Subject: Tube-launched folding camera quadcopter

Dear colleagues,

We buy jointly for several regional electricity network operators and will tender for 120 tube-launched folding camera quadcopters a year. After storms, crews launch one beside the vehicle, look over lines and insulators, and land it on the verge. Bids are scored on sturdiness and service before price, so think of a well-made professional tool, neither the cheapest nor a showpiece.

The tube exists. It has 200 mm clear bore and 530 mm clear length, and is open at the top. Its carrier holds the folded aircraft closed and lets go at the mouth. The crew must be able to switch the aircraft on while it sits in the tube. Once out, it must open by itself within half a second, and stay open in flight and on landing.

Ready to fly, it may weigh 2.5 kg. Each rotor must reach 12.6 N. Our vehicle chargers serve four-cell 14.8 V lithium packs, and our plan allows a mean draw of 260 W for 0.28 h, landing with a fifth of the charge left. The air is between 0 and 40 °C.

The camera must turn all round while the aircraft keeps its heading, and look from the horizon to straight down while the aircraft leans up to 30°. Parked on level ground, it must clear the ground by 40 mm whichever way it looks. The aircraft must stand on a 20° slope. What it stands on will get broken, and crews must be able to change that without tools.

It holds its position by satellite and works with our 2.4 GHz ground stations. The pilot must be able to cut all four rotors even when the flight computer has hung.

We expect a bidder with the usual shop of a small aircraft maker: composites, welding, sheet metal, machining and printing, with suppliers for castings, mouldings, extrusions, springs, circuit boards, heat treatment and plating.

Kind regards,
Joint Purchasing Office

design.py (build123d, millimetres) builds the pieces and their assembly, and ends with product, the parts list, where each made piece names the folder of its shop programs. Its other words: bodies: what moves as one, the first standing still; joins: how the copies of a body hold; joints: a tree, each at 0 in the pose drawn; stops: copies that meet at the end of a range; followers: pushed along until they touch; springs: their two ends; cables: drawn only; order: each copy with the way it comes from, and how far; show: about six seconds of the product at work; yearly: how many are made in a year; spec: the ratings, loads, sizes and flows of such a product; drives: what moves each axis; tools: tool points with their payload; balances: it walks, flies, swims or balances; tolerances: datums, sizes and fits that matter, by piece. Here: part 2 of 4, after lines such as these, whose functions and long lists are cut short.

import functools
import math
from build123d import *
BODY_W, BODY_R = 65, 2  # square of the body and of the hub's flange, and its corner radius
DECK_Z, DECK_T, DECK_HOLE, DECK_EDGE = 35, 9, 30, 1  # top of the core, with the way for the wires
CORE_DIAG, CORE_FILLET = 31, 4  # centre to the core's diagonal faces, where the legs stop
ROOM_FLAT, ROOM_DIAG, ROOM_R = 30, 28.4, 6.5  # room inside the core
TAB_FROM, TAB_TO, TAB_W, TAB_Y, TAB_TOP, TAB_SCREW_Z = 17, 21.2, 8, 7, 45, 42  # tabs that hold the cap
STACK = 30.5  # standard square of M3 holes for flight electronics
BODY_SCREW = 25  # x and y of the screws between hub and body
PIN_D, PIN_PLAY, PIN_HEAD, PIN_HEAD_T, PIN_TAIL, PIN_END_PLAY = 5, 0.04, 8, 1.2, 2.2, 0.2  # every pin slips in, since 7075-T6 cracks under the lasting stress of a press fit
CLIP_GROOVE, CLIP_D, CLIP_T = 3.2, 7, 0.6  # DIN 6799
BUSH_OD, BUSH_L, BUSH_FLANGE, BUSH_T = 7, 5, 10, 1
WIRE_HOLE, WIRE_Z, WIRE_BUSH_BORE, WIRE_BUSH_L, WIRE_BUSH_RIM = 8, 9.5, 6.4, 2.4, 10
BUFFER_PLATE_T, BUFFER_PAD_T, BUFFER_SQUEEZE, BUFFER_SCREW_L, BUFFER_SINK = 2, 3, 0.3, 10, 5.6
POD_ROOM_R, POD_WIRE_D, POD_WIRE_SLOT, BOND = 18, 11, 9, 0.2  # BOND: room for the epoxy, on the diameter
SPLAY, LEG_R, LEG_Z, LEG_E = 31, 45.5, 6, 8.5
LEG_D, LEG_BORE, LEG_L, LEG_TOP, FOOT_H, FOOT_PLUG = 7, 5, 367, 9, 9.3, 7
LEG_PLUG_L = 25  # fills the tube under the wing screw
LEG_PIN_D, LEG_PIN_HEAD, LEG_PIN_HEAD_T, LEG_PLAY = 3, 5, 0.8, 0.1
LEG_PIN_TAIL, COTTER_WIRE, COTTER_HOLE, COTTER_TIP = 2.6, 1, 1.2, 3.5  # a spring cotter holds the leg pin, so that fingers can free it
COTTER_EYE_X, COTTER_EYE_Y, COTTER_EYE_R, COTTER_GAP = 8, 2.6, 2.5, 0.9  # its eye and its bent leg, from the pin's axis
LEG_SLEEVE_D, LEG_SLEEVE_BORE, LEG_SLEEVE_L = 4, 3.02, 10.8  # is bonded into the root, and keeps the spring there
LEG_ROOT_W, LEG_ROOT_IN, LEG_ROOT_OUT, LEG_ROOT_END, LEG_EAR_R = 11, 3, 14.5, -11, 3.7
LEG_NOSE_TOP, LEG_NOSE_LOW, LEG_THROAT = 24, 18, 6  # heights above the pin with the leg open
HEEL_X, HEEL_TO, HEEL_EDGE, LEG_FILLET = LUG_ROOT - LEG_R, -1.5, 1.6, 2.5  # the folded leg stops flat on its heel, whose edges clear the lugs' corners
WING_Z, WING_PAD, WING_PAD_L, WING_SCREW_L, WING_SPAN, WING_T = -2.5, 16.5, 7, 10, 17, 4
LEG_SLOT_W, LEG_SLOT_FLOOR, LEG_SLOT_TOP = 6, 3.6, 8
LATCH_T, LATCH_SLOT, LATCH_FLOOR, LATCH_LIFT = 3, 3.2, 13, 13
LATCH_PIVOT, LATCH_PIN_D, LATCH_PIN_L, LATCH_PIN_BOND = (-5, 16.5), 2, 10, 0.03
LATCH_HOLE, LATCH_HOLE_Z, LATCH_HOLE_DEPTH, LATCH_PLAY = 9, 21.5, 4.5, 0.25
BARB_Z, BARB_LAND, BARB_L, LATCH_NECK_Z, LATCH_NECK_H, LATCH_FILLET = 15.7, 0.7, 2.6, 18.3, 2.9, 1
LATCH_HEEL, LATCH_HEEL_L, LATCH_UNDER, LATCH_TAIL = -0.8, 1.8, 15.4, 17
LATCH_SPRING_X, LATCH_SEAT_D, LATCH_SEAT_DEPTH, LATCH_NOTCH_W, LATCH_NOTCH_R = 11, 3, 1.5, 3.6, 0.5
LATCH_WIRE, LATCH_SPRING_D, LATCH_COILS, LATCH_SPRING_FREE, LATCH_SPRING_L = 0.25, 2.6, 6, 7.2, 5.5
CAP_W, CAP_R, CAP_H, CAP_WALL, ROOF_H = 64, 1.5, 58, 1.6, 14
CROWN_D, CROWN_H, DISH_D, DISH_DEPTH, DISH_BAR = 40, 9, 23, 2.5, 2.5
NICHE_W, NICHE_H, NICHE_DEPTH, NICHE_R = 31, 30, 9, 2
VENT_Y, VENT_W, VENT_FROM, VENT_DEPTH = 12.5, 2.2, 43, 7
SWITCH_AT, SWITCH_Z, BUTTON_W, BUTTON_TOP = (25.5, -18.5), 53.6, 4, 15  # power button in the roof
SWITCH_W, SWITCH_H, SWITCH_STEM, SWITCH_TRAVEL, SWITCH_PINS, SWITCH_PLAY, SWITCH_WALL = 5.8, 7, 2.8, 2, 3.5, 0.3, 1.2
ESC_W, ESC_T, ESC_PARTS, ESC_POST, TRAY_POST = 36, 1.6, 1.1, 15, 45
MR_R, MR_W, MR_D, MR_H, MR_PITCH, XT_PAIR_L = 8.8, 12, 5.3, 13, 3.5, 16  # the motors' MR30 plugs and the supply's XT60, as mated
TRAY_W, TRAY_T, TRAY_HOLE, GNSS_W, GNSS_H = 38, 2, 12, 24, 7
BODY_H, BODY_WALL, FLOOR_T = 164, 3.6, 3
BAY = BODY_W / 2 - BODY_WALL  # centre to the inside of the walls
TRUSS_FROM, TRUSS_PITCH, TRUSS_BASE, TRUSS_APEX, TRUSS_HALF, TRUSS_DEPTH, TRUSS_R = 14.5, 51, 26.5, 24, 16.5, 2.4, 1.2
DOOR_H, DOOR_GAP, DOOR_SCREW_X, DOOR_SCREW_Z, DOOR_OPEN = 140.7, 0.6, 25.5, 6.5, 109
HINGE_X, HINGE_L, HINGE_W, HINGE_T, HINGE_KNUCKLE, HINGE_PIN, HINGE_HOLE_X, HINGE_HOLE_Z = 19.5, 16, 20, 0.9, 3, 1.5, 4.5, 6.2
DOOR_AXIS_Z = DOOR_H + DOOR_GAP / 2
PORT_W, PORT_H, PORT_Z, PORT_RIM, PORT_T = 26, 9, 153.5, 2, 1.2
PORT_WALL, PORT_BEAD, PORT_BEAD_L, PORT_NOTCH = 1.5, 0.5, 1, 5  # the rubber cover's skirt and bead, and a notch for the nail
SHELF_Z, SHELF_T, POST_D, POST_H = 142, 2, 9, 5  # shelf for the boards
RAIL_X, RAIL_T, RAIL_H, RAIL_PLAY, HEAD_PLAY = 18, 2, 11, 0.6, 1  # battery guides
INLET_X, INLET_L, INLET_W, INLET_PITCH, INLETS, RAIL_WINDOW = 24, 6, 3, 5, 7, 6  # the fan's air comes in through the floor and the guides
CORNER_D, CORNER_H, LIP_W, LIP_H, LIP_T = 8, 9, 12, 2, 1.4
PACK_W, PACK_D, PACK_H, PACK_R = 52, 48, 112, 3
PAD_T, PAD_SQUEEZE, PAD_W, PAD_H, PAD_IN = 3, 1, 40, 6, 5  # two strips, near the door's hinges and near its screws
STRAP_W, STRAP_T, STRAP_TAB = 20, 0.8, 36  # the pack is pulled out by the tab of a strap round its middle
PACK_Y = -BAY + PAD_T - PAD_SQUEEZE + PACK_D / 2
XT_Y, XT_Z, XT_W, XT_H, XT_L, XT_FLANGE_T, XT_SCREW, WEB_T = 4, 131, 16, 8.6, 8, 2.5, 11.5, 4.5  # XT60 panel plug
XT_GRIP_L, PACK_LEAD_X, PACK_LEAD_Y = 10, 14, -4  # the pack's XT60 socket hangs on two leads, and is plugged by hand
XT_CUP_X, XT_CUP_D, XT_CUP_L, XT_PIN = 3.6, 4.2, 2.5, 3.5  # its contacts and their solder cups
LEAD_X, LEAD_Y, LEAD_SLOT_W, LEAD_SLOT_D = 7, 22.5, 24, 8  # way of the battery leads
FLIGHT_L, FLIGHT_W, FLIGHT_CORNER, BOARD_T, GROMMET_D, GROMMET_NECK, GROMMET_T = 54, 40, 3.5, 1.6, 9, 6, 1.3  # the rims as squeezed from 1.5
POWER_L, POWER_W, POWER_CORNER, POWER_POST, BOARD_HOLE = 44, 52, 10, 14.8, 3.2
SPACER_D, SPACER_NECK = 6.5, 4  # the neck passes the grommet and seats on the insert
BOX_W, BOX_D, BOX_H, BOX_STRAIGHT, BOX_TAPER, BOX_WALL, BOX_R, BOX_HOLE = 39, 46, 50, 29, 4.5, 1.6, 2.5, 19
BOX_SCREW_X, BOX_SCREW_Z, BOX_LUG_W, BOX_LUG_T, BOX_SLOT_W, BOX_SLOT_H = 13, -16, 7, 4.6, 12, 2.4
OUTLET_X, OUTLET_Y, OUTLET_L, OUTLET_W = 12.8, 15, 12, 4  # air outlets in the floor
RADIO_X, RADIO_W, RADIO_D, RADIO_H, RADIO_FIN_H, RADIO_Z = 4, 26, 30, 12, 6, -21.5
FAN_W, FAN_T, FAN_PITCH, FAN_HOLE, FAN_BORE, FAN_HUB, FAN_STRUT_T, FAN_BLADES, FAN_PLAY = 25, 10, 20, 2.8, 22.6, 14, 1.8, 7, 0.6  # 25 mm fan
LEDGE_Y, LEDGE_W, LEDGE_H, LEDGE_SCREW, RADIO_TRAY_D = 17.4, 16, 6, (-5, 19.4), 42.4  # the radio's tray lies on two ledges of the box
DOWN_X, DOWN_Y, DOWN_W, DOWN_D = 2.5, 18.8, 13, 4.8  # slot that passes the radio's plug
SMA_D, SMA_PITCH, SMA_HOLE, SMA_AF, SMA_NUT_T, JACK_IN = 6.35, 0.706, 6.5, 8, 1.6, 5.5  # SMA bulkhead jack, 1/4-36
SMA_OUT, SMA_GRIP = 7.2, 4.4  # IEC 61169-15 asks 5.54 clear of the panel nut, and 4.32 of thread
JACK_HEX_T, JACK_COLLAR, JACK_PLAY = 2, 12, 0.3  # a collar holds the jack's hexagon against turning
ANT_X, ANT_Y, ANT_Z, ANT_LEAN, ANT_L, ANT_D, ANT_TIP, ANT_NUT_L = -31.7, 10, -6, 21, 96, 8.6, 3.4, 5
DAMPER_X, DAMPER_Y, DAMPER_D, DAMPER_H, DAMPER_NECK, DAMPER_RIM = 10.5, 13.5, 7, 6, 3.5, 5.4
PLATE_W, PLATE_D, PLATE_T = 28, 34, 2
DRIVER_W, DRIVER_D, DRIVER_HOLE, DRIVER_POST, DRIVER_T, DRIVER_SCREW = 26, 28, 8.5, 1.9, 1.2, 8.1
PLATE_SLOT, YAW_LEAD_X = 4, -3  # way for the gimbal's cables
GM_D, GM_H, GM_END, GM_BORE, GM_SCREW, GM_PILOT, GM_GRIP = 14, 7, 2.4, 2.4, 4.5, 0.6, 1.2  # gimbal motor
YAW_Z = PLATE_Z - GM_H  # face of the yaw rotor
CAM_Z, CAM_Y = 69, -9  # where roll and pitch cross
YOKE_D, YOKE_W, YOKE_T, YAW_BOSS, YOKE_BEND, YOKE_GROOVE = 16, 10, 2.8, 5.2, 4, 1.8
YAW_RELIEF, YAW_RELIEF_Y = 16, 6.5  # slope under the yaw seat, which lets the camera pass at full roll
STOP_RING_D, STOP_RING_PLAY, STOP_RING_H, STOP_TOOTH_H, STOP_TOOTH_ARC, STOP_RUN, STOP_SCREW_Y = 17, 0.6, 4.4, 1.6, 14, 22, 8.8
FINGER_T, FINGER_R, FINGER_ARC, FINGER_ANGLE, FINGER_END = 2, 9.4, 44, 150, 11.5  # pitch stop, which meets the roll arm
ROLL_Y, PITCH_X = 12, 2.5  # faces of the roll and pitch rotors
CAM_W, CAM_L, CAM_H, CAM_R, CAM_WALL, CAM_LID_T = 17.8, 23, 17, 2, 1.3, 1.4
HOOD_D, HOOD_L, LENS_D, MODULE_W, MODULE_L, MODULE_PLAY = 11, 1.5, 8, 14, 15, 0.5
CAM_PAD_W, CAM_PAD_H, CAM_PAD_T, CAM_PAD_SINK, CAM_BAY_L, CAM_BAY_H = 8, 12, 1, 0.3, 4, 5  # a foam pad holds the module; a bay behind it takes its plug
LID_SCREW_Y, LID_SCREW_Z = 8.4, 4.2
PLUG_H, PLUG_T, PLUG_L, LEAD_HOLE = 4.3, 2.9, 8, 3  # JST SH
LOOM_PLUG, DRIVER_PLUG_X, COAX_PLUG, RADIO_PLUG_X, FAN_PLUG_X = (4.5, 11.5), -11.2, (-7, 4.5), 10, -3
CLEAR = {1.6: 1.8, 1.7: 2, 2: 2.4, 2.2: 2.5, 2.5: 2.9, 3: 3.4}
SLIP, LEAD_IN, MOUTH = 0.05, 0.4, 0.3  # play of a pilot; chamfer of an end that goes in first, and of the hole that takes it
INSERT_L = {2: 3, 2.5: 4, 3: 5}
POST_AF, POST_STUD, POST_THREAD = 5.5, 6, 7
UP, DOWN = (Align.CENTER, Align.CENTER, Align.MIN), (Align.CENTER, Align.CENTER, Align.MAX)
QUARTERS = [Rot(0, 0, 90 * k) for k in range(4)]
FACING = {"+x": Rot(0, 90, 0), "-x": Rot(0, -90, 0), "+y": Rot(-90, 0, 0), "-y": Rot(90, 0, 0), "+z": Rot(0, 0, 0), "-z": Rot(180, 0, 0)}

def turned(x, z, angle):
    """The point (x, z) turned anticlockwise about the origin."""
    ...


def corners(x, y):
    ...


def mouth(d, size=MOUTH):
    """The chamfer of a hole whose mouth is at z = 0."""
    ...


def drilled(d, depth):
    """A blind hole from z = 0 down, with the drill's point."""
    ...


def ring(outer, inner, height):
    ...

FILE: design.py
# ---------------------------------------------------------------- leg

def leg_root_outline():
    nose = CORE_DIAG - LEG_R
    top = (LEG_NOSE_TOP - LEG_ROOT_OUT * math.sin(math.radians(SPLAY))) / math.cos(math.radians(SPLAY))
    ramp = WING_PAD_L / 2 + 1.5 * (WING_PAD - LEG_ROOT_OUT)
    hollow = [(LEG_ROOT_IN, -LEG_EAR_R), (LEG_ROOT_OUT, WING_Z - ramp), (LEG_ROOT_OUT, WING_Z + ramp), turned(-LEG_EAR_R, LEG_THROAT, -SPLAY)]
    with BuildSketch() as root:
        Polygon((HEEL_X, HEEL_TO), (HEEL_X, -LEG_EAR_R), hollow[0], (LEG_ROOT_IN, LEG_ROOT_END), (LEG_ROOT_OUT, LEG_ROOT_END), hollow[1], (WING_PAD, WING_Z - WING_PAD_L / 2),
                (WING_PAD, WING_Z + WING_PAD_L / 2), hollow[2], (LEG_ROOT_OUT, top), turned(nose, LEG_NOSE_TOP, -SPLAY), turned(nose, LEG_NOSE_LOW, -SPLAY), hollow[3],
                turned(-LEG_EAR_R, 0, -SPLAY), align=None)
        fillet([v for v in root.vertices() if any(math.dist((v.X, v.Y), p) < 0.01 for p in hollow + [(LEG_ROOT_OUT, top)])], LEG_FILLET)
    return root.sketch


def make_leg_root():
    socket, side = LEG_D + LEG_PLAY, LEG_ROOT_W / 2
    pivot_x, pivot_z = turned(*LATCH_PIVOT, -SPLAY)
    with BuildPart() as root:
        extrude(Plane.XZ * leg_root_outline(), side, both=True)
        with BuildSketch(Plane.YZ.offset(LEG_SLOT_FLOOR)):
            with Locations((0, LEG_SLOT_TOP)):
                RectangleRounded(LEG_SLOT_W, LEG_NOSE_TOP, LEG_FILLET, align=(Align.CENTER, Align.MAX))
        extrude(amount=-LEG_ROOT_OUT, mode=Mode.SUBTRACT)
        with BuildSketch():
            with Locations((HEEL_X, side), (HEEL_X, -side)):
                RegularPolygon(HEEL_EDGE, 4)
        extrude(amount=LEG_SLOT_TOP, both=True, mode=Mode.SUBTRACT)
        with Locations((0, 0, LATCH_FLOOR)):
            Box(4 * LEG_ROOT_OUT, LATCH_SLOT, LEG_NOSE_TOP, align=UP, mode=Mode.SUBTRACT)
        with Locations((LATCH_SPRING_X, 0, LATCH_FLOOR)):
            add(drilled(LATCH_SEAT_D, LATCH_SEAT_DEPTH), mode=Mode.SUBTRACT)
        with Locations(Pos(LEG_E, 0, LEG_ROOT_END) * FACING["-z"]):
            add(drilled(socket, LEG_TOP - LEG_ROOT_END), mode=Mode.SUBTRACT)
            mouth(socket, LEAD_IN)
        for x, z, d in ((0, 0, LEG_SLEEVE_D), (pivot_x, pivot_z, LATCH_PIN_D + LATCH_PIN_BOND)):
            with Locations(Pos(x, side, z) * FACING["+y"]):
                Cylinder(d / 2, LEG_ROOT_W, align=DOWN, mode=Mode.SUBTRACT)
                mouth(d)
        with Locations(Pos(LEG_E, 0, WING_Z) * FACING["+x"]):
            Cylinder(3 / 2, WING_PAD, align=UP, mode=Mode.SUBTRACT)
    return root.part


def make_leg_sleeve():
    return ring(LEG_SLEEVE_D - PIN_PLAY, LEG_SLEEVE_BORE, LEG_SLEEVE_L)


def latch_outline():
    """The latch about its pivot, with the leg open: barb, neck, heel, tail and the notch for its spring."""
    hook, along = ROOM_DIAG - LEG_R - LATCH_PLAY, lambda x, z: turned(x, z, SPLAY)
    throat = [(hook, LATCH_NECK_Z), (CORE_DIAG - LEG_R + LATCH_FILLET, LATCH_NECK_Z)]
    left, right, roof = LATCH_SPRING_X - LATCH_NOTCH_W / 2, LATCH_SPRING_X + LATCH_NOTCH_W / 2, LATCH_FLOOR - LATCH_SEAT_DEPTH + LATCH_SPRING_L
    notch, tail = [along(left, roof), along(right, roof)], along(LATCH_TAIL, LATCH_UNDER)
    with BuildSketch() as latch:
        Polygon((hook, LATCH_NECK_Z + LATCH_NECK_H), (hook - BARB_L, LATCH_NECK_Z), (hook - BARB_LAND, BARB_Z), (hook, BARB_Z), *throat, along(LATCH_HEEL, LATCH_FLOOR),
                along(LATCH_HEEL + LATCH_HEEL_L, LATCH_FLOOR), along(left, LATCH_UNDER), *notch, along(right, LATCH_UNDER), tail, (tail[0], LEG_NOSE_TOP), (0, LEG_NOSE_TOP), align=None)
        for points, radius in ((throat + [(tail[0], LEG_NOSE_TOP)], LATCH_FILLET), (notch, LATCH_NOTCH_R)):
            fillet([v for v in latch.vertices() if any(math.dist((v.X, v.Y), p) < 0.01 for p in points)], radius)
    return Pos(-LATCH_PIVOT[0], -LATCH_PIVOT[1]) * latch.sketch


def make_leg_latch():
    with BuildPart() as latch:
        extrude(latch_outline(), LATCH_T / 2, both=True)
        Cylinder((LATCH_PIN_D + SLIP) / 2, LATCH_T, mode=Mode.SUBTRACT)
    return latch.part


def make_latch_spring():
    return ring(LATCH_SPRING_D, LATCH_SPRING_D - 2 * LATCH_WIRE, LATCH_SPRING_L)


def make_leg_plug():
    with BuildPart() as plug:
        Cylinder((LEG_BORE - BOND) / 2, LEG_PLUG_L, align=DOWN)
    return plug.part


def make_foot():
    with BuildPart() as foot:
        Cylinder(LEG_D / 2, FOOT_H - LEG_D / 2, align=DOWN)
        with Locations((0, 0, LEG_D / 2 - FOOT_H)):
            Sphere(LEG_D / 2, arc_size2=0, align=DOWN)
        Cylinder((LEG_BORE - BOND) / 2, FOOT_PLUG, align=UP)
        chamfer(foot.edges().group_by(Axis.Z)[-1], 0.6)
    return foot.part


def make_wing_screw():
    with BuildPart() as screw:
        with Locations((0, 0, WING_T / 2)):
            Box(WING_T, WING_SPAN, WING_T)
        fillet(screw.edges(), WING_T / 2 - 0.3)
        Cylinder(3 / 2, WING_SCREW_L, align=DOWN)
        Cylinder(WING_T / 2 + 0.4, WING_T - 0.8, align=UP)
    return screw.part


# ---------------------------------------------------------------- cap, body and box

def cap_solid(wall):
    """The cap's outside, or with a wall the room within it."""
    side, crown = CAP_W - 2 * wall, CROWN_D + 1 - 2 * wall
    with BuildPart() as cap:
        with BuildSketch():
            RectangleRounded(side, side, CAP_R)
        extrude(amount=CAP_H - wall / 2)
        with BuildSketch(Plane.XY.offset(CAP_H - wall / 2)):
            RectangleRounded(side, side, CAP_R)
        with BuildSketch(Plane.XY.offset(CAP_H + ROOF_H - wall)):
            RectangleRounded(crown, crown, crown / 2 - 0.5)
        loft(ruled=True)
        with Locations((0, 0, CAP_H + ROOF_H - wall)):
            Cylinder(CROWN_D / 2 - wall, CROWN_H - DISH_DEPTH * bool(wall), align=UP)
        with BuildSketch():
            with PolarLocations(CAP_W / 2, 4):
                RectangleRounded(2 * (NICHE_DEPTH + wall), NICHE_W + 2 * wall, NICHE_R + wall)
        extrude(amount=NICHE_H + wall, mode=Mode.SUBTRACT)
    return cap.part


def switch_sleeve():
    """The block under the roof that takes the power switch."""
    side = SWITCH_W + SWITCH_PLAY + 2 * SWITCH_WALL
    with BuildPart() as sleeve:
        with Locations((SWITCH_AT[0] - side / 2, SWITCH_AT[1], SWITCH_Z)):
            Box(2 * side, side, 2 * BUTTON_TOP, align=(Align.MIN, Align.CENTER, Align.MIN))
        add(cap_solid(CAP_WALL / 2), mode=Mode.INTERSECT)
    return sleeve.part


def make_cap():
    with BuildPart() as cap:
        add(cap_solid(0))
        fillet(cap.edges().group_by(Axis.Z)[-1], 1)
        add(cap_solid(CAP_WALL), mode=Mode.SUBTRACT)
        add(switch_sleeve())
        with Locations((*SWITCH_AT, SWITCH_Z)):
            Box(SWITCH_W + SWITCH_PLAY, SWITCH_W + SWITCH_PLAY, SWITCH_H, align=UP, mode=Mode.SUBTRACT)
            Box(BUTTON_W + 2 * SWITCH_PLAY, BUTTON_W + 2 * SWITCH_PLAY, 2 * BUTTON_TOP, align=UP, mode=Mode.SUBTRACT)
        with BuildSketch(Plane.XY.offset(CAP_H + ROOF_H + CROWN_H)):
            Circle(DISH_D / 2)
            Rectangle(DISH_D + 1, DISH_BAR, rotation=35, mode=Mode.SUBTRACT)
        extrude(amount=-DISH_DEPTH, mode=Mode.SUBTRACT)
        with BuildSketch(Plane.XY.offset(VENT_FROM)):
            with PolarLocations(CAP_W / 2, 4), Locations((0, VENT_Y), (0, -VENT_Y)):
                SlotOverall(2 * VENT_DEPTH, VENT_W)
        extrude(amount=CAP_H, mode=Mode.SUBTRACT)
        with Locations(*QUARTERS), Locations(Pos(TAB_TO, TAB_Y, TAB_SCREW_Z - DECK_Z) * FACING["+x"]):
            Cylinder(CLEAR[2.5] / 2, NICHE_DEPTH, mode=Mode.SUBTRACT)
    return cap.part


def truss_outline(side):
    """The zigzag of three-cornered pockets on one face; side turns it over."""
    with BuildSketch() as truss:
        for k in range(5):
            way, z = side * (-1) ** k, TRUSS_FROM + k * TRUSS_PITCH / 2
            points = [(-way * TRUSS_APEX, z), (way * TRUSS_BASE, z - TRUSS_HALF * (k > 0)), (way * TRUSS_BASE, z + TRUSS_HALF * (k < 4))]
            Polygon(*points[::way], align=None)
        fillet(truss.vertices(), TRUSS_R)
    return truss.sketch


HINGE_HOLES = [(s * HINGE_X + t * HINGE_HOLE_X) for s in (-1, 1) for t in (-1, 1)]
BOX_SCREWS = [Pos(x, y, BOX_SCREW_Z) * FACING["+y" if y > 0 else "-y"] for x, y in corners(BOX_SCREW_X, BOX_D / 2)]


def insert_hole(size):
    """The room of a heat-set insert, from its mouth down, with space for the melt and the screw's tip."""
    with BuildPart() as hole:
        Cylinder((size + 1) / 2, INSERT_L[size] + 1, align=DOWN)
    return hole.part


def make_body_shell():
    shelf_top, pack_top = SHELF_Z + SHELF_T, RAIL_H + PACK_H
    with BuildPart() as shell:
        with BuildSketch():
            RectangleRounded(BODY_W, BODY_W, BODY_R)
        extrude(amount=BODY_H)
        with Locations((0, 0, FLOOR_T)):
            Box(2 * BAY, 2 * BAY, BODY_H, align=UP, mode=Mode.SUBTRACT)
        for angle, side in ((90, -1), (180, 1), (270, -1)):
            extrude(Rot(0, 0, angle) * (Plane.XZ.offset(BODY_W / 2) * truss_outline(side)), -TRUSS_DEPTH, mode=Mode.SUBTRACT)
        with Locations((0, -BAY, 0)):
            Box(BODY_W, BODY_W, DOOR_H + DOOR_GAP, align=(Align.CENTER, Align.MAX, Align.MIN), mode=Mode.SUBTRACT)
        # Battery guides
        with Locations((RAIL_X, 0), (-RAIL_X, 0)):
            Box(RAIL_T, 2 * BAY, RAIL_H, align=UP)
            with Locations((0, PACK_Y + PACK_D / 2)):
                Box(RAIL_T, BAY - PACK_Y - PACK_D / 2, pack_top, align=(Align.CENTER, Align.MIN, Align.MIN))
            with Locations((0, PACK_Y + PACK_D / 2, RAIL_H + PACK_H / 2)):
                Box(RAIL_T, 4 * STRAP_T, STRAP_W + 4, mode=Mode.SUBTRACT)
            with Locations((0, 0, FLOOR_T)), GridLocations(0, 1.5 * RAIL_WINDOW, 1, 4):
                Box(RAIL_T, RAIL_WINDOW, RAIL_WINDOW, align=UP, mode=Mode.SUBTRACT)
        for s in (1, -1):
            with Locations(*[(s * (BAY + PACK_W / 2 + RAIL_PLAY) / 2, 0, RAIL_H + part * PACK_H) for part in (0.2, 0.8)]):
                Box(BAY - PACK_W / 2 - RAIL_PLAY, 2 * BAY, RAIL_T)
            with Locations((s * (BAY + RAIL_X) / 2, 0, pack_top + HEAD_PLAY)):
                Box(BAY - RAIL_X, 2 * BAY, RAIL_T, align=UP)
            with Locations((s * (BAY + RAIL_X) / 2, -BAY, 0)):
                Box(BAY - RAIL_X, CORNER_D, RAIL_H, align=(Align.CENTER, Align.MIN, Align.MIN))
        # Shelf for the boards and web for the battery plug
        with BuildSketch(Plane.XY.offset(SHELF_Z)):
            Rectangle(2 * BAY, 2 * BAY)
            with Locations((0, LEAD_Y + 1)):
                RectangleRounded(LEAD_SLOT_W, LEAD_SLOT_D, 2, mode=Mode.SUBTRACT)
        extrude(amount=SHELF_T)
        with Locations(*[(x, y, shelf_top) for x, y in corners(STACK / 2, STACK / 2)]):
            Cylinder(POST_D / 2, POST_H, align=UP)
        with Locations((0, XT_Y, SHELF_Z)):
            Box(2 * XT_SCREW + POST_D, WEB_T, SHELF_Z - XT_Z + XT_H - 2, align=(Align.CENTER, Align.MIN, Align.MAX))
        with Locations((0, XT_Y, XT_Z)):
            Box(XT_W, 4 * WEB_T, XT_H, mode=Mode.SUBTRACT)
        # Corner bosses and lips under the hub
        with BuildSketch(Plane.XY.offset(BODY_H)):
            with Locations(*QUARTERS), Locations((BODY_SCREW, BODY_SCREW)):
                Circle(CORNER_D / 2 - 0.3)
                with Locations((BAY - BODY_SCREW - 1, BAY - BODY_SCREW - 1)):
                    Rectangle(CORNER_D - 1, CORNER_D - 1)
        extrude(amount=-CORNER_H)
        with Locations(*QUARTERS), Locations((ROOM_FLAT - 0.25, 0, BODY_H - LIP_H)):
            Box(LIP_T, LIP_W, 2 * LIP_H, align=(Align.MAX, Align.CENTER, Align.MIN))
        # Lugs for the box, and the ways of the fan's air and the radio's lead
        with Locations(*corners(BOX_SCREW_X, BOX_D / 2 - BOX_WALL - 0.15 - BOX_LUG_T / 2)):
            Box(BOX_LUG_W, BOX_LUG_T, BOX_LUG_W / 2 - BOX_SCREW_Z, align=DOWN)
        with BuildSketch():
            with Locations((RADIO_X, 0)):
                RectangleRounded(FAN_W + 2 * FAN_PLAY, FAN_W + 2 * FAN_PLAY, 2)
            with Locations((DOWN_X, DOWN_Y)):
                RectangleRounded(DOWN_W, DOWN_D, 1)
            with GridLocations(2 * INLET_X, INLET_PITCH, 2, INLETS):
                SlotOverall(INLET_L, INLET_W)
        extrude(amount=FLOOR_T, mode=Mode.SUBTRACT)
        with Locations((BODY_W / 2, 0, PORT_Z)):
            Box(2 * BODY_WALL, PORT_W, PORT_H, mode=Mode.SUBTRACT)
            Box(2 * PORT_T, PORT_W + 2 * PORT_RIM + 0.6, PORT_H + 2 * PORT_RIM + 0.6, mode=Mode.SUBTRACT)
            with Locations((0, PORT_W / 2 + PORT_RIM, 0)):
                Box(2 * PORT_T, PORT_NOTCH, PORT_NOTCH, mode=Mode.SUBTRACT)
        for size, places in shell_inserts().items():
            with Locations(*places):
                add(insert_hole(size), mode=Mode.SUBTRACT)
    return shell.part


def shell_inserts():
    """The mouths of the inserts in the body shell, by thread size."""
    return {2: [Pos(x, -BODY_W / 2, DOOR_AXIS_Z + HINGE_HOLE_Z) * FACING["-y"] for x in HINGE_HOLES],
            2.5: [Pos(s * DOOR_SCREW_X, -BAY, DOOR_SCREW_Z) * FACING["-y"] for s in (-1, 1)] + [Pos(s * XT_SCREW, XT_Y, XT_Z) * FACING["-y"] for s in (-1, 1)]
            + [place * Pos(0, 0, -BOX_WALL - 0.15) for place in BOX_SCREWS],
            3: [Pos(x, y, SHELF_Z + SHELF_T + POST_H) for x, y in corners(STACK / 2, STACK / 2)] + [Pos(x, y, BODY_H) for x, y in corners(BODY_SCREW, BODY_SCREW)]}


DOOR_INSERTS = [Pos(x, -BODY_W / 2, DOOR_AXIS_Z - HINGE_HOLE_Z) * FACING["-y"] for x in HINGE_HOLES]


def make_battery_door():
    with BuildPart() as door:
        with BuildSketch():
            RectangleRounded(BODY_W, BODY_W, BODY_R)
            with Locations((0, -BAY)):
                Rectangle(BODY_W, BODY_W, align=(Align.CENTER, Align.MIN), mode=Mode.SUBTRACT)
        extrude(amount=DOOR_H)
        extrude(Plane.XZ.offset(BODY_W / 2) * truss_outline(1), -TRUSS_DEPTH, mode=Mode.SUBTRACT)
        with Locations(*DOOR_INSERTS):
            add(insert_hole(2), mode=Mode.SUBTRACT)
        with Locations(*[Pos(s * DOOR_SCREW_X, -BAY, DOOR_SCREW_Z) * FACING["-y"] for s in (-1, 1)]):
            Cylinder(CLEAR[2.5] / 2, BODY_WALL, align=UP, mode=Mode.SUBTRACT)
    return door.part


def make_battery_pad():
    with BuildPart() as pad:
        with BuildSketch():
            RectangleRounded(PAD_W, PAD_H, 1)
        extrude(amount=PAD_T)
    return pad.part


def make_service_cover():
    with BuildPart() as cover:
        with BuildSketch():
            RectangleRounded(PORT_W + 2 * PORT_RIM, PORT_H + 2 * PORT_RIM, 1)
        extrude(amount=PORT_T)
        with BuildSketch():
            RectangleRounded(PORT_W, PORT_H, 1)
        extrude(amount=PORT_T - BODY_WALL)
        with BuildSketch(Plane.XY.offset(PORT_T - BODY_WALL)):
            RectangleRounded(PORT_W + 2 * PORT_BEAD, PORT_H + 2 * PORT_BEAD, 1 + PORT_BEAD)
        extrude(amount=-PORT_BEAD_L)
        chamfer(cover.edges().group_by(Axis.Z)[0], 1.4 * PORT_BEAD)
        with BuildSketch():
            RectangleRounded(PORT_W - 2 * PORT_WALL, PORT_H - 2 * PORT_WALL, 0.6)
        extrude(amount=-BODY_WALL, mode=Mode.SUBTRACT)
    return cover.part


def box_solid(wall):
    with BuildPart() as box:
        for z, less in ((0, 0), (-BOX_STRAIGHT, 0), (wall - BOX_H, BOX_TAPER)):
            with BuildSketch(Plane.XY.offset(z)):
                RectangleRounded(BOX_W - less - 2 * wall, BOX_D - less - 2 * wall, BOX_R - wall)
        loft(ruled=True)
    return box.part


BOX_JACKS = [Pos(-BOX_W / 2, s * ANT_Y, ANT_Z) * FACING["-x"] * Rot(0, 0, 30) for s in (-1, 1)]
LEDGE_SCREWS = [(s * LEDGE_SCREW[0], s * LEDGE_SCREW[1]) for s in (1, -1)]


def make_bottom_box():
    with BuildPart() as box:
        add(box_solid(0))
        add(box_solid(BOX_WALL), mode=Mode.SUBTRACT)
        with Locations(*[half * Pos(0, LEDGE_Y, RADIO_Z - TRAY_T) for half in QUARTERS[::2]]):
            Box(LEDGE_W, BOX_D / 2 - LEDGE_Y - BOX_WALL / 2, LEDGE_H - 0.5, align=(Align.CENTER, Align.MIN, Align.MAX))
        with Locations(*[(x, y, RADIO_Z - TRAY_T) for x, y in LEDGE_SCREWS]):
            Cylinder(1.3 / 2, LEDGE_H - 1.5, align=DOWN, mode=Mode.SUBTRACT)
        with BuildSketch(*[Plane(place * Pos(0, 0, -BOX_WALL)) for place in BOX_JACKS]):
            Circle(JACK_COLLAR / 2 - 0.1)
            RegularPolygon((SMA_AF + JACK_PLAY) / 2, 6, major_radius=False, mode=Mode.SUBTRACT)
        extrude(amount=-JACK_HEX_T)
        with BuildSketch(Plane.XY.offset(-BOX_H)):
            with Locations((OUTLET_X, 0), (-OUTLET_X, 0)):
                SlotOverall(OUTLET_L, OUTLET_W, rotation=90)
            with Locations((0, OUTLET_Y), (0, -OUTLET_Y)):
                SlotOverall(OUTLET_L, OUTLET_W)
        extrude(amount=BOX_WALL, mode=Mode.SUBTRACT)
        with Locations((0, 0, BOX_WALL - BOX_H)):
            Cylinder(BOX_HOLE / 2, BOX_WALL, align=DOWN, mode=Mode.SUBTRACT)
            with Locations(*corners(DAMPER_X, DAMPER_Y)):
                Cylinder(DAMPER_NECK / 2, BOX_WALL, align=DOWN, mode=Mode.SUBTRACT)
        with Locations(*BOX_SCREWS):
            Cylinder(CLEAR[2.5] / 2, BOX_WALL, align=DOWN, mode=Mode.SUBTRACT)
        with BuildSketch(Plane.XZ):
            with Locations((0, BOX_SCREW_Z)):
                SlotOverall(BOX_SLOT_W, BOX_SLOT_H)
        extrude(amount=BOX_D, both=True, mode=Mode.SUBTRACT)
        with Locations(*BOX_JACKS):
            Cylinder(SMA_HOLE / 2, BOX_WALL, align=DOWN, mode=Mode.SUBTRACT)
    return box.part


def make_receiver_tray():
    with BuildPart() as tray:
        with BuildSketch():
            RectangleRounded(TRAY_W, TRAY_W, (TRAY_W - STACK) / 2)
            Circle(TRAY_HOLE / 2, mode=Mode.SUBTRACT)
            with Locations(*corners(STACK / 2, STACK / 2)):
                Circle(CLEAR[3] / 2, mode=Mode.SUBTRACT)
        extrude(amount=TRAY_T)
    return tray.part


FAN_SCREWS = [(RADIO_X + x, y) for x, y in corners(FAN_PITCH / 2, FAN_PITCH / 2)]


def make_radio_tray():
    with BuildPart() as tray:
        with BuildSketch():
            with Locations((RADIO_X, 0)):
                RectangleRounded(RADIO_W, RADIO_D, 2)
            RectangleRounded(LEDGE_W, RADIO_TRAY_D, 1)
            with Locations((RADIO_X - RADIO_W / 2, 0)):
                RectangleRounded(10, 2 * COAX_PLUG[1] + 5, 2, mode=Mode.SUBTRACT)
            with Locations((RADIO_PLUG_X, 0)):
                RectangleRounded(2 * PLUG_T, PLUG_L + 4, 1, mode=Mode.SUBTRACT)
            with Locations(*LEDGE_SCREWS):
                Circle(CLEAR[1.7] / 2, mode=Mode.SUBTRACT)
            with Locations(*FAN_SCREWS):
                Circle(2.5 / 2, mode=Mode.SUBTRACT)
        extrude(amount=TRAY_T)
    return tray.part


def board_outline(length, width, corner):
    x, y = length / 2, width / 2
    return [(x, y - corner), (x - corner, y), (corner - x, y), (-x, y - corner), (-x, corner - y), (corner - x, -y), (x - corner, -y), (x, corner - y)]


def bare_board(outline, hole, leads=()):
    with BuildPart() as board:
        with BuildSketch():
            Polygon(*outline, align=None)
            with Locations(*corners(STACK / 2, STACK / 2)):
                Circle(hole / 2, mode=Mode.SUBTRACT)
            for x, y, d in leads:
                with Locations((x, y), (-x, y)):
                    Circle(d / 2, mode=Mode.SUBTRACT)
        extrude(amount=BOARD_T)
    return board.part


def make_flight_board():
    return bare_board(board_outline(FLIGHT_L, FLIGHT_W, FLIGHT_CORNER), GROMMET_NECK)


def make_power_board():
    return bare_board(board_outline(POWER_L, POWER_W, POWER_CORNER), BOARD_HOLE, [(LEAD_X, LEAD_Y, LEAD_HOLE), (XT_CUP_X, 0, LEAD_HOLE)])


def make_board_spacer():
    with BuildPart() as spacer:
        Cylinder(SPACER_D / 2, POWER_POST, align=UP)
        Cylinder(SPACER_NECK / 2, BOARD_T + 2 * GROMMET_T, align=DOWN)
        Cylinder(BOARD_HOLE / 2, 2 * POWER_POST, mode=Mode.SUBTRACT)
    return spacer.part


# ---------------------------------------------------------------- gimbal

def make_damper_plate():
    with BuildPart() as plate:
        with BuildSketch():
            RectangleRounded(PLATE_W, PLATE_D, PLATE_W / 2 - DAMPER_X)
            with Locations((YAW_LEAD_X / 2, 0)):
                SlotCenterToCenter(-YAW_LEAD_X, PLATE_SLOT, mode=Mode.SUBTRACT)
            with Locations(*corners(DAMPER_X, DAMPER_Y)):
                Circle(DAMPER_NECK / 2, mode=Mode.SUBTRACT)
            with Locations((0, GM_SCREW), (0, -GM_SCREW)):
                Circle(CLEAR[1.6] / 2, mode=Mode.SUBTRACT)
            with Locations((DRIVER_SCREW, 0), (-DRIVER_SCREW, 0), (0, STOP_SCREW_Y)):
                Circle(1.6 / 2, mode=Mode.SUBTRACT)
        extrude(amount=PLATE_T)
    return plate.part

def motor_mount(thick):
    """What a gimbal motor takes out of the piece that it stands on at z = 0: pilot, cable hole and two screws."""
    with BuildPart() as mount:
        Cylinder(GM_D / 2 + 0.15, GM_PILOT + 1, align=UP)
        Cylinder(GM_BORE / 2 + 0.5, thick, align=DOWN)
        with Locations((0, GM_SCREW), (0, -GM_SCREW)):
            Cylinder(CLEAR[1.6] / 2, thick, align=DOWN)
            with Locations((0, 0, -GM_GRIP)):
                Cylinder(1.7, thick - GM_GRIP, align=DOWN)
    return mount.part


# The motors' faces, from the point on the yaw axis where the roll axis crosses it.
YAW_ROTOR = Pos(0, 0, YAW_Z - CAM_Z) * Rot(0, 0, 90)
ROLL_STATOR = Pos(0, ROLL_Y + GM_H, 0) * FACING["-y"] * Rot(0, 0, 90)
ROLL_ROTOR = Pos(0, ROLL_Y, 0) * FACING["+y"]
PITCH_STATOR = Pos(PITCH_X + GM_H, CAM_Y, 0) * FACING["-x"] * Rot(0, 0, 90)
PITCH_ROTOR = Pos(PITCH_X, CAM_Y, 0) * FACING["+x"] * Rot(0, 0, 90)
LID_X = PITCH_X + GM_PILOT - CAM_W
LID_SCREWS = [Pos(LID_X, CAM_Y + LID_SCREW_Y, s * LID_SCREW_Z) * FACING["-x"] for s in (1, -1)]
CAM_FRONT, MODULE_X = CAM_Y - CAM_L / 2, PITCH_X - YOKE_T - MODULE_W / 2
CAM_PAD = Pos(LID_X - CAM_PAD_SINK, CAM_Y, 0) * Plane.YZ.location


def elbow(reach, rise, foot):
    """A flat bar that runs from the y axis out to reach at the height rise, and bends down to foot."""
    with BuildSketch() as bar:
        Polygon((0, rise), (reach, rise), (reach, foot), (reach + YOKE_T, foot), (reach + YOKE_T, rise + YOKE_T), (0, rise + YOKE_T), align=None)
        bend = [v for v in bar.vertices() if v.X > 1 and v.Y > foot + 1]
        fillet(max(bend, key=lambda v: v.X), YOKE_BEND + YOKE_T)
        fillet([v for v in bar.vertices() if math.dist((v.X, v.Y), (reach, rise)) < 0.01], YOKE_BEND)
    return bar.sketch


def yoke(bar, ends, groove):
    """An arm of the gimbal: the bar, a round seat for the motor at each end, and a groove for the cable."""
    with BuildPart() as arm:
        extrude(bar, YOKE_W / 2, both=True)
        for place, thick in ends:
            with Locations(place * Pos(0, 0, GM_PILOT)):
                Cylinder(YOKE_D / 2 + 0.1, thick + GM_PILOT, align=DOWN)
        for place, thick in ends:
            with Locations(place):
                add(motor_mount(thick), mode=Mode.SUBTRACT)
        with Locations(groove):
            Box(2 * YOKE_D, 2 * YOKE_GROOVE, YOKE_GROOVE, align=(Align.MIN, Align.CENTER, Align.CENTER), mode=Mode.SUBTRACT)
    return arm.part


def sector(outer, bore, height, arc):
    """A part of a ring's wall, whose middle lies on +y."""
    with BuildPart() as part:
        with BuildSketch(Plane.XZ.rotated((0, 0, 90 - arc / 2))):
            with Locations((bore / 2, 0)):
                Rectangle((outer - bore) / 2, height, align=Align.MIN)
        revolve(axis=Axis.Z, revolution_arc=arc)
    return part.part


def make_yaw_stop_ring():
    bore = GM_D + STOP_RING_PLAY
    with BuildPart() as stop_ring:
        add(ring(STOP_RING_D, bore, STOP_RING_H))
        add(sector(STOP_RING_D, bore, STOP_TOOTH_H + MOUTH, STOP_TOOTH_ARC + 2 * STOP_RUN), mode=Mode.SUBTRACT)
        with Locations(Pos(0, 0, STOP_RING_H) * Rot(0, 0, 180)):
            add(sector(STOP_RING_D, bore, STOP_TOOTH_H, STOP_TOOTH_ARC))
    return stop_ring.part


def make_yaw_arm():
    low = YAW_Z - CAM_Z - YAW_BOSS
    with BuildPart() as arm:
        add(yoke(Plane.YZ * elbow(ROLL_Y + GM_H, low, 0), [(YAW_ROTOR, YAW_BOSS), (ROLL_STATOR, YOKE_T)], Pos(0, 0, low) * Plane.YZ.location))
        with Locations((0, 0, YAW_Z - CAM_Z)):
            add(sector(STOP_RING_D, GM_D + STOP_RING_PLAY, GM_PILOT + STOP_TOOTH_H, STOP_TOOTH_ARC))
        with Locations(Pos(0, YAW_RELIEF_Y, low) * Rot(-YAW_RELIEF, 0, 0)):
            Box(2 * YOKE_D, YOKE_D, YOKE_D, align=(Align.CENTER, Align.MAX, Align.MAX), mode=Mode.SUBTRACT)
    return arm.part


def make_roll_arm():
    return yoke(elbow(PITCH_X + GM_H, ROLL_Y - YOKE_T, CAM_Y), [(ROLL_ROTOR, YOKE_T), (PITCH_STATOR, YOKE_T)], Pos(0, ROLL_Y - YOKE_T, 0))


def make_camera_housing():
    with BuildPart() as housing:
        with BuildSketch(Plane.YZ.offset(LID_X)):
            with Locations((CAM_Y, 0)):
                RectangleRounded(CAM_L, CAM_H, CAM_R)
        extrude(amount=CAM_W)
        with Locations(Pos(MODULE_X, CAM_FRONT, 0) * FACING["-y"]):
            Cylinder(HOOD_D / 2, HOOD_L, align=UP)
            Cylinder(LENS_D / 2 + 0.6, HOOD_L, align=UP, mode=Mode.SUBTRACT)
            Cylinder(LENS_D / 2 - 0.5, CAM_WALL, align=DOWN, mode=Mode.SUBTRACT)
        with Locations((LID_X, CAM_FRONT + CAM_WALL, 0)):
            Box(PITCH_X - YOKE_T - LID_X, MODULE_L + MODULE_PLAY, MODULE_W + MODULE_PLAY, align=(Align.MIN, Align.MIN, Align.CENTER), mode=Mode.SUBTRACT)
        with Locations((LID_X, CAM_FRONT + CAM_WALL + MODULE_L, 0)):
            Box(PITCH_X - YOKE_T - LID_X, CAM_BAY_L + MODULE_PLAY, CAM_BAY_H, align=(Align.MIN, Align.MIN, Align.CENTER), mode=Mode.SUBTRACT)
        with Locations((PITCH_X - GM_GRIP, CAM_Y, 0)):
            Box(YOKE_T, CAM_FRONT + CAM_WALL + MODULE_L + CAM_BAY_L - CAM_Y, YOKE_GROOVE, align=(Align.MAX, Align.MIN, Align.CENTER), mode=Mode.SUBTRACT)
        with Locations(PITCH_ROTOR):
            add(motor_mount(YOKE_T), mode=Mode.SUBTRACT)
        with Locations(Pos(PITCH_X, CAM_Y, 0) * Rot(FINGER_ANGLE, 0, 0) * FACING["+x"]):
            add(sector(2 * FINGER_R + FINGER_T, 2 * FINGER_R - FINGER_T, FINGER_END - PITCH_X, FINGER_ARC))
        with Locations(*LID_SCREWS):
            Cylinder(1.3 / 2, 5, align=DOWN, mode=Mode.SUBTRACT)
    return housing.part


def make_camera_lid():
    with BuildPart() as lid:
        with BuildSketch(Plane.YZ.offset(LID_X)):
            with Locations((CAM_Y, 0)):
                RectangleRounded(CAM_L, CAM_H, CAM_R)
        extrude(amount=-CAM_LID_T)
        chamfer(lid.edges().group_by(Axis.X)[0], 0.5)
        with Locations(CAM_PAD):
            Box(CAM_PAD_W + MODULE_PLAY, CAM_PAD_H + MODULE_PLAY, CAM_PAD_SINK, align=UP, mode=Mode.SUBTRACT)
        with Locations(*LID_SCREWS):
            Cylinder(CLEAR[1.7] / 2, CAM_LID_T, align=UP, mode=Mode.SUBTRACT)
    return lid.part


def make_camera_pad():
    with BuildPart() as pad:
        with BuildSketch():
            RectangleRounded(CAM_PAD_W, CAM_PAD_H, 1)
        extrude(amount=CAM_PAD_T)
    return pad.part


# ---------------------------------------------------------------- bought parts

def cap_screw(d, length):
    head = {1.6: 3, 2: 3.8, 2.5: 4.5, 3: 5.5}[d]
    with BuildPart() as screw:
        Cylinder(head / 2, d, align=UP)
        Cylinder(d / 2, length, align=DOWN)
        chamfer(screw.edges().group_by(Axis.Z)[0], 0.12 * d)
        with BuildSketch(Plane.XY.offset(d)):
            RegularPolygon(0.42 * d, 6, major_radius=False)
        extrude(amount=-0.55 * d, mode=Mode.SUBTRACT)
    return screw.part


def button_screw(d, length):
    head, high = {2.5: (4.7, 1.4), 3: (5.7, 1.65)}[d]
    with BuildPart() as screw:
        Cylinder(head / 2, high, align=UP)
        fillet(screw.edges().group_by(Axis.Z)[-1], 0.85 * high)
        Cylinder(d / 2, length, align=DOWN)
        chamfer(screw.edges().group_by(Axis.Z)[0], 0.12 * d)
        with BuildSketch(Plane.XY.offset(high)):
            RegularPolygon(0.31 * d, 6, major_radius=False)
        extrude(amount=-0.6 * high, mode=Mode.SUBTRACT)
    return screw.part


def pan_screw(d, length, point=0.12):
    head, high = {1.7: (3.2, 1.4), 2: (4, 1.6), 2.2: (4.2, 1.8)}[d]
    with BuildPart() as screw:
        Cylinder(head / 2, high, align=UP)
        fillet(screw.edges().group_by(Axis.Z)[-1], high / 2)
        Cylinder(d / 2, length - point * d, align=DOWN)
        with Locations((0, 0, -length)):
            Cone(d / 2 - min(point, 0.4) * d, d / 2, point * d, align=UP)
        with BuildSketch(Plane.XY.offset(high)):
            Rectangle(d, d / 4)
            Rectangle(d / 4, d)
        extrude(amount=-0.55 * high, mode=Mode.SUBTRACT)
    return screw.part


def sunk_screw(d, length):
    with BuildPart() as screw:
        Cylinder(d / 2, length, align=DOWN)
        chamfer(screw.edges().group_by(Axis.Z)[0], 0.1 * d)
        Cone(d / 2, BUFFER_SINK / 2, (BUFFER_SINK - d) / 2, align=DOWN)
        with BuildSketch():
            RegularPolygon(0.3 * d, 6, major_radius=False)
        extrude(amount=-0.44 * d, mode=Mode.SUBTRACT)
    return screw.part


def set_screw(d, length):
    with BuildPart() as screw:
        Cylinder(d / 2, length, align=DOWN)
        chamfer(screw.edges().group_by(Axis.Z)[0], 0.12 * d)
        with BuildSketch():
            RegularPolygon(d / 4, 6, major_radius=False)
        extrude(amount=-0.52 * d, mode=Mode.SUBTRACT)
    return screw.part


def insert(size):
    with BuildPart() as brass:
        Cylinder((size + 1) / 2, INSERT_L[size], align=DOWN)
        Cylinder(size / 2, INSERT_L[size], align=DOWN, mode=Mode.SUBTRACT)
    return brass.part


def standoff(length):
    with BuildPart() as post:
        with BuildSketch():
            RegularPolygon(POST_AF / 2, 6, major_radius=False)
        extrude(amount=length)
        Cylinder(3 / 2, POST_STUD, align=DOWN)
        with Locations((0, 0, length)):
            Cylinder(3 / 2, POST_THREAD, align=DOWN, mode=Mode.SUBTRACT)
    return post.part


def spool(rim, rim_t, neck, between, bore):
    """A grommet: two rims and the neck between them, from z = 0 up."""
    with BuildPart() as part:
        Cylinder(neck / 2, between, align=UP)
        Cylinder(rim / 2, rim_t, align=DOWN)
        with Locations((0, 0, between)):
            Cylinder(rim / 2, rim_t, align=UP)
        Cylinder(bore / 2, 4 * between + 4 * rim_t, mode=Mode.SUBTRACT)
    return part.part


def make_damper():
    with BuildPart() as damper:
        Cylinder(DAMPER_D / 2, DAMPER_H, align=UP)
        fillet(damper.edges().filter_by(GeomType.CIRCLE), 1)
        with Locations((0, 0, -BOX_WALL)):
            Cylinder(DAMPER_NECK / 2, BOX_WALL + DAMPER_H + PLATE_T, align=UP)
            Cylinder(DAMPER_RIM / 2, 0.8, align=DOWN)
        with Locations((0, 0, DAMPER_H + PLATE_T)):
            Cylinder(DAMPER_RIM / 2, 0.8, align=UP)
        Cylinder(0.8, 4 * DAMPER_H, mode=Mode.SUBTRACT)
    return damper.part


def make_bush():
    with BuildPart() as bush:
        Cylinder(BUSH_OD / 2, BUSH_L - BUSH_T, align=DOWN)
        chamfer(bush.edges().group_by(Axis.Z)[0], 0.3)
        Cylinder(BUSH_FLANGE / 2, BUSH_T, align=UP)
        Cylinder(PIN_D / 2, 2 * BUSH_L, mode=Mode.SUBTRACT)
    return bush.part


def make_wire_bush():
    with BuildPart() as bush:
        Cylinder(WIRE_HOLE / 2, WIRE_BUSH_L, align=DOWN)
        Cylinder(WIRE_BUSH_RIM / 2, 1, align=UP)
        Cylinder(WIRE_BUSH_BORE / 2, 3 * WIRE_BUSH_L, mode=Mode.SUBTRACT)
    return bush.part


def e_clip(outer, groove):
    with BuildPart() as clip:
        add(ring(outer, groove, CLIP_T))
        Box(0.85 * groove, outer, CLIP_T, align=(Align.CENTER, Align.MAX, Align.MIN), mode=Mode.SUBTRACT)
    return clip.part


def make_leg_clip():
    """A spring cotter about the axis of its pin: the straight leg lies along x, the bent leg grips the pin from outside."""
    pin_r = (LEG_PIN_D - PIN_PLAY) / 2
    with BuildPart() as cotter:
        with BuildSketch():
            Circle(pin_r + COTTER_WIRE)
            Rectangle(COTTER_EYE_X, COTTER_GAP + COTTER_WIRE, align=Align.MIN)
            with Locations((COTTER_EYE_X, COTTER_EYE_Y)):
                Circle(COTTER_EYE_R + COTTER_WIRE / 2)
                Circle(COTTER_EYE_R - COTTER_WIRE / 2, mode=Mode.SUBTRACT)
            Circle(pin_r, mode=Mode.SUBTRACT)
            with Locations((COTTER_EYE_X, COTTER_GAP)):
                Rectangle(2 * COTTER_EYE_X, 2 * COTTER_EYE_X, align=Align.MAX, mode=Mode.SUBTRACT)
        extrude(amount=0.45 * COTTER_WIRE, both=True)
        with Locations(Pos(-COTTER_TIP, 0, 0) * FACING["+x"]):
            Cylinder(COTTER_WIRE / 2, COTTER_TIP + COTTER_EYE_X + COTTER_WIRE, align=UP)
    return cotter.part


def make_dowel():
    with BuildPart() as dowel:
        Cylinder(LATCH_PIN_D / 2, LATCH_PIN_L, align=UP)
        chamfer(dowel.edges().filter_by(GeomType.CIRCLE), 0.2)
    return dowel.part


def hinge_leaf(side, knuckles):
    """A leaf of a door hinge: the pin lies along x, the leaf's back on y = HINGE_KNUCKLE / 2."""
    third = HINGE_L / 3
    with BuildPart() as leaf:
        with BuildSketch(Plane.XZ.offset(-HINGE_KNUCKLE / 2)):
            with Locations((0, side * (HINGE_W + HINGE_KNUCKLE + 0.4) / 4)):
                RectangleRounded(HINGE_L, (HINGE_W - HINGE_KNUCKLE - 0.4) / 2, 0.8)
            with Locations(*[(k * third, side * (HINGE_KNUCKLE / 4 + 0.5)) for k in knuckles]):
                Rectangle(third - 0.15, HINGE_KNUCKLE / 2 + 0.8)
            with Locations((HINGE_HOLE_X, side * HINGE_HOLE_Z), (-HINGE_HOLE_X, side * HINGE_HOLE_Z)):
                Circle(CLEAR[2] / 2, mode=Mode.SUBTRACT)
        extrude(amount=HINGE_T)
        with Locations(*[Pos(k * third, 0, 0) * FACING["+x"] for k in knuckles]):
            Cylinder(HINGE_KNUCKLE / 2 - 0.02, third - 0.15)
        with Locations(FACING["+x"]):
            Cylinder(HINGE_PIN / 2 + 0.03 * (side < 0), HINGE_L - 0.15, mode=Mode.ADD if side > 0 else Mode.SUBTRACT)
    return leaf.part


def xt60_outline(less):
    """The XT60's section, whose two cut corners let it mate one way only."""
    with BuildSketch() as section:
        Rectangle(XT_W - less, XT_H - less)
        chamfer(section.vertices().group_by(Axis.X)[0], (XT_H - less) / 3.5)
    return section.sketch


def make_battery():
    """The pack stands on z = 0 about its own middle; its five-way JST XH balance socket is sunk in its front."""
    with BuildPart() as pack:
        Box(PACK_W, PACK_D, PACK_H, align=UP)
        fillet(pack.edges().filter_by(Axis.Z), PACK_R)
        with Locations((0, -PACK_D / 2, PACK_H - 3 * PAD_IN)):
            Box(15, 7, 5.8, align=(Align.CENTER, Align.MIN, Align.CENTER), mode=Mode.SUBTRACT)
    return pack.part


def make_battery_strap():
    with BuildPart() as strap:
        with BuildSketch():
            RectangleRounded(PACK_W + 2 * STRAP_T, PACK_D + 2 * STRAP_T, PACK_R + STRAP_T)
            RectangleRounded(PACK_W, PACK_D, PACK_R, mode=Mode.SUBTRACT)
            with Locations((0, -PACK_D / 2 - STRAP_T)):
                Rectangle(STRAP_TAB, STRAP_T, align=(Align.CENTER, Align.MAX))
        extrude(amount=STRAP_W / 2, both=True)
    return strap.part


def make_battery_socket():
    """XT60 cable socket: its shoulder lies on z = 0, its nose looks to -z."""
    with BuildPart() as socket:
        Box(XT_W, XT_H, XT_GRIP_L, align=UP)
        with Locations(*[(s * XT_W / 2, 0, z * XT_GRIP_L) for s in (1, -1) for z in (0.3, 0.5, 0.7)]):
            Box(1, XT_H, 1, mode=Mode.SUBTRACT)
        extrude(xt60_outline(2.4), 0.2 - XT_L)
        with Locations((XT_CUP_X, 0), (-XT_CUP_X, 0)):
            Cylinder(XT_PIN / 2, XT_L, align=DOWN, mode=Mode.SUBTRACT)
    return socket.part


def make_battery_plug():
    """XT60 panel plug: the flange's back lies on z = 0, the mouth looks to +z."""
    with BuildPart() as plug:
        with BuildSketch():
            SlotCenterToCenter(2 * XT_SCREW, XT_H + 1)
            with Locations((XT_SCREW, 0), (-XT_SCREW, 0)):
                Circle(CLEAR[2.5] / 2, mode=Mode.SUBTRACT)
        extrude(amount=XT_FLANGE_T)
        Box(XT_W, XT_H, XT_FLANGE_T + XT_L, align=UP)
        Box(XT_W - 0.6, XT_H - 0.6, WEB_T, align=DOWN)
        extrude(Pos(0, 0, XT_FLANGE_T) * xt60_outline(2), XT_L, mode=Mode.SUBTRACT)
        with Locations((XT_CUP_X, 0), (-XT_CUP_X, 0)):
            Cylinder(XT_CUP_D / 2, 2 * XT_L, mode=Mode.SUBTRACT)
    return plug.part


def make_plug_contact():
    with BuildPart() as contact:
        with Locations((0, 0, XT_FLANGE_T)):
            Cylinder(XT_CUP_D / 2, XT_FLANGE_T + WEB_T + XT_CUP_L, align=DOWN)
            Cylinder(XT_PIN / 2, XT_L - 1, align=UP)
        chamfer(contact.edges().group_by(Axis.Z)[-1], LEAD_IN)
    return contact.part


def make_speed_controller():
    with BuildPart() as esc:
        with BuildSketch():
            RectangleRounded(ESC_W, ESC_W, (ESC_W - STACK) / 2)
            with Locations(*corners(STACK / 2, STACK / 2)):
                Circle(BOARD_HOLE / 2, mode=Mode.SUBTRACT)
        extrude(amount=ESC_T)
        with Locations(*QUARTERS), Locations((ESC_W / 2 - 5.5, 0)), GridLocations(4.2, 4.2, 2, 3):
            Box(3.3, 3.3, ESC_PARTS, align=DOWN)
        Box(XT_W, XT_H, XT_PAIR_L, align=DOWN)
        with Locations((0, 0, ESC_T)):
            Box(PLUG_L, PLUG_T, PLUG_H, align=UP)
            with PolarLocations(MR_R, 4):
                Box(MR_D, MR_W, MR_H, align=UP)
    return esc.part


def make_receiver():
    with BuildPart() as gnss:
        Box(GNSS_W, GNSS_W, GNSS_H - 4, align=UP)
        Box(GNSS_W - 4, GNSS_W - 4, GNSS_H, align=UP)
        fillet(gnss.edges().filter_by(Axis.Z), 2)
        Box(PLUG_L, PLUG_T, PLUG_H, align=DOWN)
    return gnss.part


def make_radio():
    """The radio stands on z = 0, with a pin-fin heat sink on top and its sockets at the sides and underneath."""
    case = RADIO_H - RADIO_FIN_H
    with BuildPart() as radio:
        with Locations((RADIO_X, 0)):
            Box(RADIO_W, RADIO_D, case, align=UP)
        fillet(radio.edges().filter_by(Axis.Z), 2)
        with BuildSketch(Plane.XY.offset(case)):
            with Locations((RADIO_X, 0)), GridLocations(4, 4, 6, 7):
                Rectangle(2, 2)
            with Locations(*FAN_SCREWS):
                Rectangle(6, 6)
        extrude(amount=RADIO_FIN_H)
        with Locations(*FAN_SCREWS):
            Cylinder(CLEAR[2.5] / 2, RADIO_H, align=UP, mode=Mode.SUBTRACT)
        for x, side, length in ((DOWN_X, 1, PLUG_L + 3), (FAN_PLUG_X, -1, PLUG_L / 2)):
            with Locations((x, side * (RADIO_D + PLUG_T) / 2, case)):
                Box(length, PLUG_T, PLUG_H, align=DOWN)
        with Locations((RADIO_PLUG_X, 0)):
            Box(PLUG_T, PLUG_L, TRAY_T, align=DOWN)
        with Locations(*[(COAX_PLUG[0], s * COAX_PLUG[1]) for s in (1, -1)]):
            Cylinder(PLUG_T / 2, TRAY_T, align=DOWN)
    return radio.part


def make_fan_frame():
    """The air leaves at z = 0, past the struts that carry the motor."""
    with BuildPart() as frame:
        with BuildSketch():
            RectangleRounded(FAN_W, FAN_W, 2.1)
            Circle(FAN_BORE / 2, mode=Mode.SUBTRACT)
            with Locations(*corners(FAN_PITCH / 2, FAN_PITCH / 2)):
                Circle(FAN_HOLE / 2, mode=Mode.SUBTRACT)
        extrude(amount=FAN_T)
        Cylinder(FAN_HUB / 2, FAN_STRUT_T, align=UP)
        with PolarLocations((FAN_HUB + FAN_BORE) / 4, 3, -90):
            Box((FAN_BORE - FAN_HUB) / 2 + 1, 3, FAN_STRUT_T, align=UP)
        Cylinder(1.5, FAN_T / 2, align=UP)
    return frame.part


def make_fan_rotor():
    low, high = FAN_STRUT_T + 0.4, FAN_T - 0.5
    with BuildPart() as rotor:
        with Locations((0, 0, (low + high) / 2)):
            Cylinder(FAN_HUB / 2, high - low)
            with PolarLocations((FAN_HUB + FAN_BORE) / 4 - 1, FAN_BLADES), Locations(Rot(45, 0, 0)):
                Box((FAN_BORE - FAN_HUB) / 2 + 0.4, high - low, 0.6)
        Cylinder(1.55, FAN_T / 2, align=UP, mode=Mode.SUBTRACT)
    return rotor.part


def make_switch_body():
    with BuildPart() as body:
        Box(SWITCH_W, SWITCH_W, SWITCH_H, align=UP)
        with Locations((0, 0, SWITCH_H)):
            Box(SWITCH_STEM + 0.2, SWITCH_STEM + 0.2, 3, mode=Mode.SUBTRACT)
        with Locations((0, 0, SWITCH_H - 0.75)):
            Box(SWITCH_STEM + 1.2, SWITCH_STEM + 1.2, SWITCH_TRAVEL + 1, align=DOWN, mode=Mode.SUBTRACT)
        with GridLocations(2, 4.5, 3, 2):
            Box(0.6, 0.3, SWITCH_PINS, align=DOWN)
    return body.part


def make_switch_button():
    with BuildPart() as button:
        with Locations((0, 0, BUTTON_TOP)):
            Box(BUTTON_W, BUTTON_W, BUTTON_TOP - SWITCH_H - SWITCH_TRAVEL - 0.2, align=DOWN)
        chamfer(button.edges().group_by(Axis.Z)[-1], MOUTH)
        with Locations((0, 0, SWITCH_H - 1.75)):
            Box(SWITCH_STEM + 1, SWITCH_STEM + 1, 1, align=UP)
            Box(SWITCH_STEM, SWITCH_STEM, 2 * SWITCH_TRAVEL + 1, align=UP)
    return button.part


def make_gimbal_controller():
    """The looms come up through its middle, and bow over to the sockets on top."""
    with BuildPart() as driver:
        with Locations((0, 0, DRIVER_POST)):
            Box(DRIVER_W, DRIVER_D, DRIVER_T, align=UP)
            Cylinder(DRIVER_HOLE / 2, DRIVER_T, align=UP, mode=Mode.SUBTRACT)
        with Locations((0, 0, DRIVER_POST + DRIVER_T)):
            with Locations(*corners(*LOOM_PLUG)):
                Box(PLUG_L, PLUG_T, PLUG_H, align=UP)
            with Locations((DRIVER_PLUG_X, 0)):
                Box(PLUG_T, PLUG_L, PLUG_H, align=UP)
        with Locations((DRIVER_SCREW, 0), (-DRIVER_SCREW, 0)):
            Cylinder(1.8, DRIVER_POST, align=UP)
            Cylinder(CLEAR[1.6] / 2, DRIVER_POST + DRIVER_T, align=UP, mode=Mode.SUBTRACT)
    return driver.part


def make_gimbal_stator():
    with BuildPart() as stator:
        Cylinder(GM_D / 2, GM_END, align=UP)
        Cylinder(GM_D / 2 - 1.6, GM_H - GM_END - 0.1, align=UP)
        Cylinder(GM_BORE / 2 + 0.65, GM_H, align=UP, mode=Mode.SUBTRACT)
        with Locations((0, GM_SCREW), (0, -GM_SCREW)):
            Cylinder(1.6 / 2, GM_END, align=UP, mode=Mode.SUBTRACT)
    return stator.part


def make_gimbal_rotor():
    with BuildPart() as rotor:
        Cylinder(GM_D / 2, GM_END, align=UP)
        add(ring(GM_D, GM_D - 2.8, GM_H - GM_END - 0.1))
        Cylinder(GM_BORE / 2 + 0.62, GM_H - 0.2, align=UP)
        Cylinder(GM_BORE / 2, GM_H, align=UP, mode=Mode.SUBTRACT)
        with Locations((0, GM_SCREW), (0, -GM_SCREW)):
            Cylinder(1.6 / 2, GM_END, align=UP, mode=Mode.SUBTRACT)
    return rotor.part


def make_camera_module():
    with BuildPart() as module:
        Box(MODULE_W, MODULE_W, MODULE_L - 6, align=UP)
        Cylinder(LENS_D / 2 + 1, MODULE_L, align=UP)
        Box(PLUG_L, CAM_BAY_H - 1, PLUG_T, align=DOWN)
    return module.part


def make_lens_window():
    with BuildPart() as window:
        Cylinder(LENS_D / 2 + 0.5, 1, align=UP)
    return window.part


def hexagon(across, height, bore):
    with BuildPart() as nut:
        with BuildSketch():
            RegularPolygon(across / 2, 6, major_radius=False)
            Circle(bore / 2, mode=Mode.SUBTRACT)
        extrude(amount=height)
    return nut.part


def make_antenna_jack():
    """The box's outside is z = 0; the lead leaves at a right angle."""
    with BuildPart() as jack:
        with Locations((0, 0, -BOX_WALL - JACK_HEX_T)):
            add(hexagon(SMA_AF, JACK_HEX_T, 1))
            Cylinder(SMA_D / 2, BOX_WALL + JACK_HEX_T + SMA_OUT, align=UP)
            Cylinder(2, JACK_IN - JACK_HEX_T, align=DOWN)
    return jack.part


ANT_OUT = -ANT_X - BOX_W / 2  # from the box to the antenna's rod


def make_antenna_foot():
    with BuildPart() as foot:
        with Locations((0, 0, SMA_OUT - SMA_GRIP)):
            add(hexagon(SMA_AF, ANT_NUT_L, SMA_D))
        with Locations((0, 0, SMA_OUT)):
            Cylinder(SMA_D / 2 + 0.3, ANT_NUT_L - SMA_GRIP, align=UP)
            Cylinder(2, ANT_OUT + 2 - SMA_OUT, align=UP)
    return foot.part
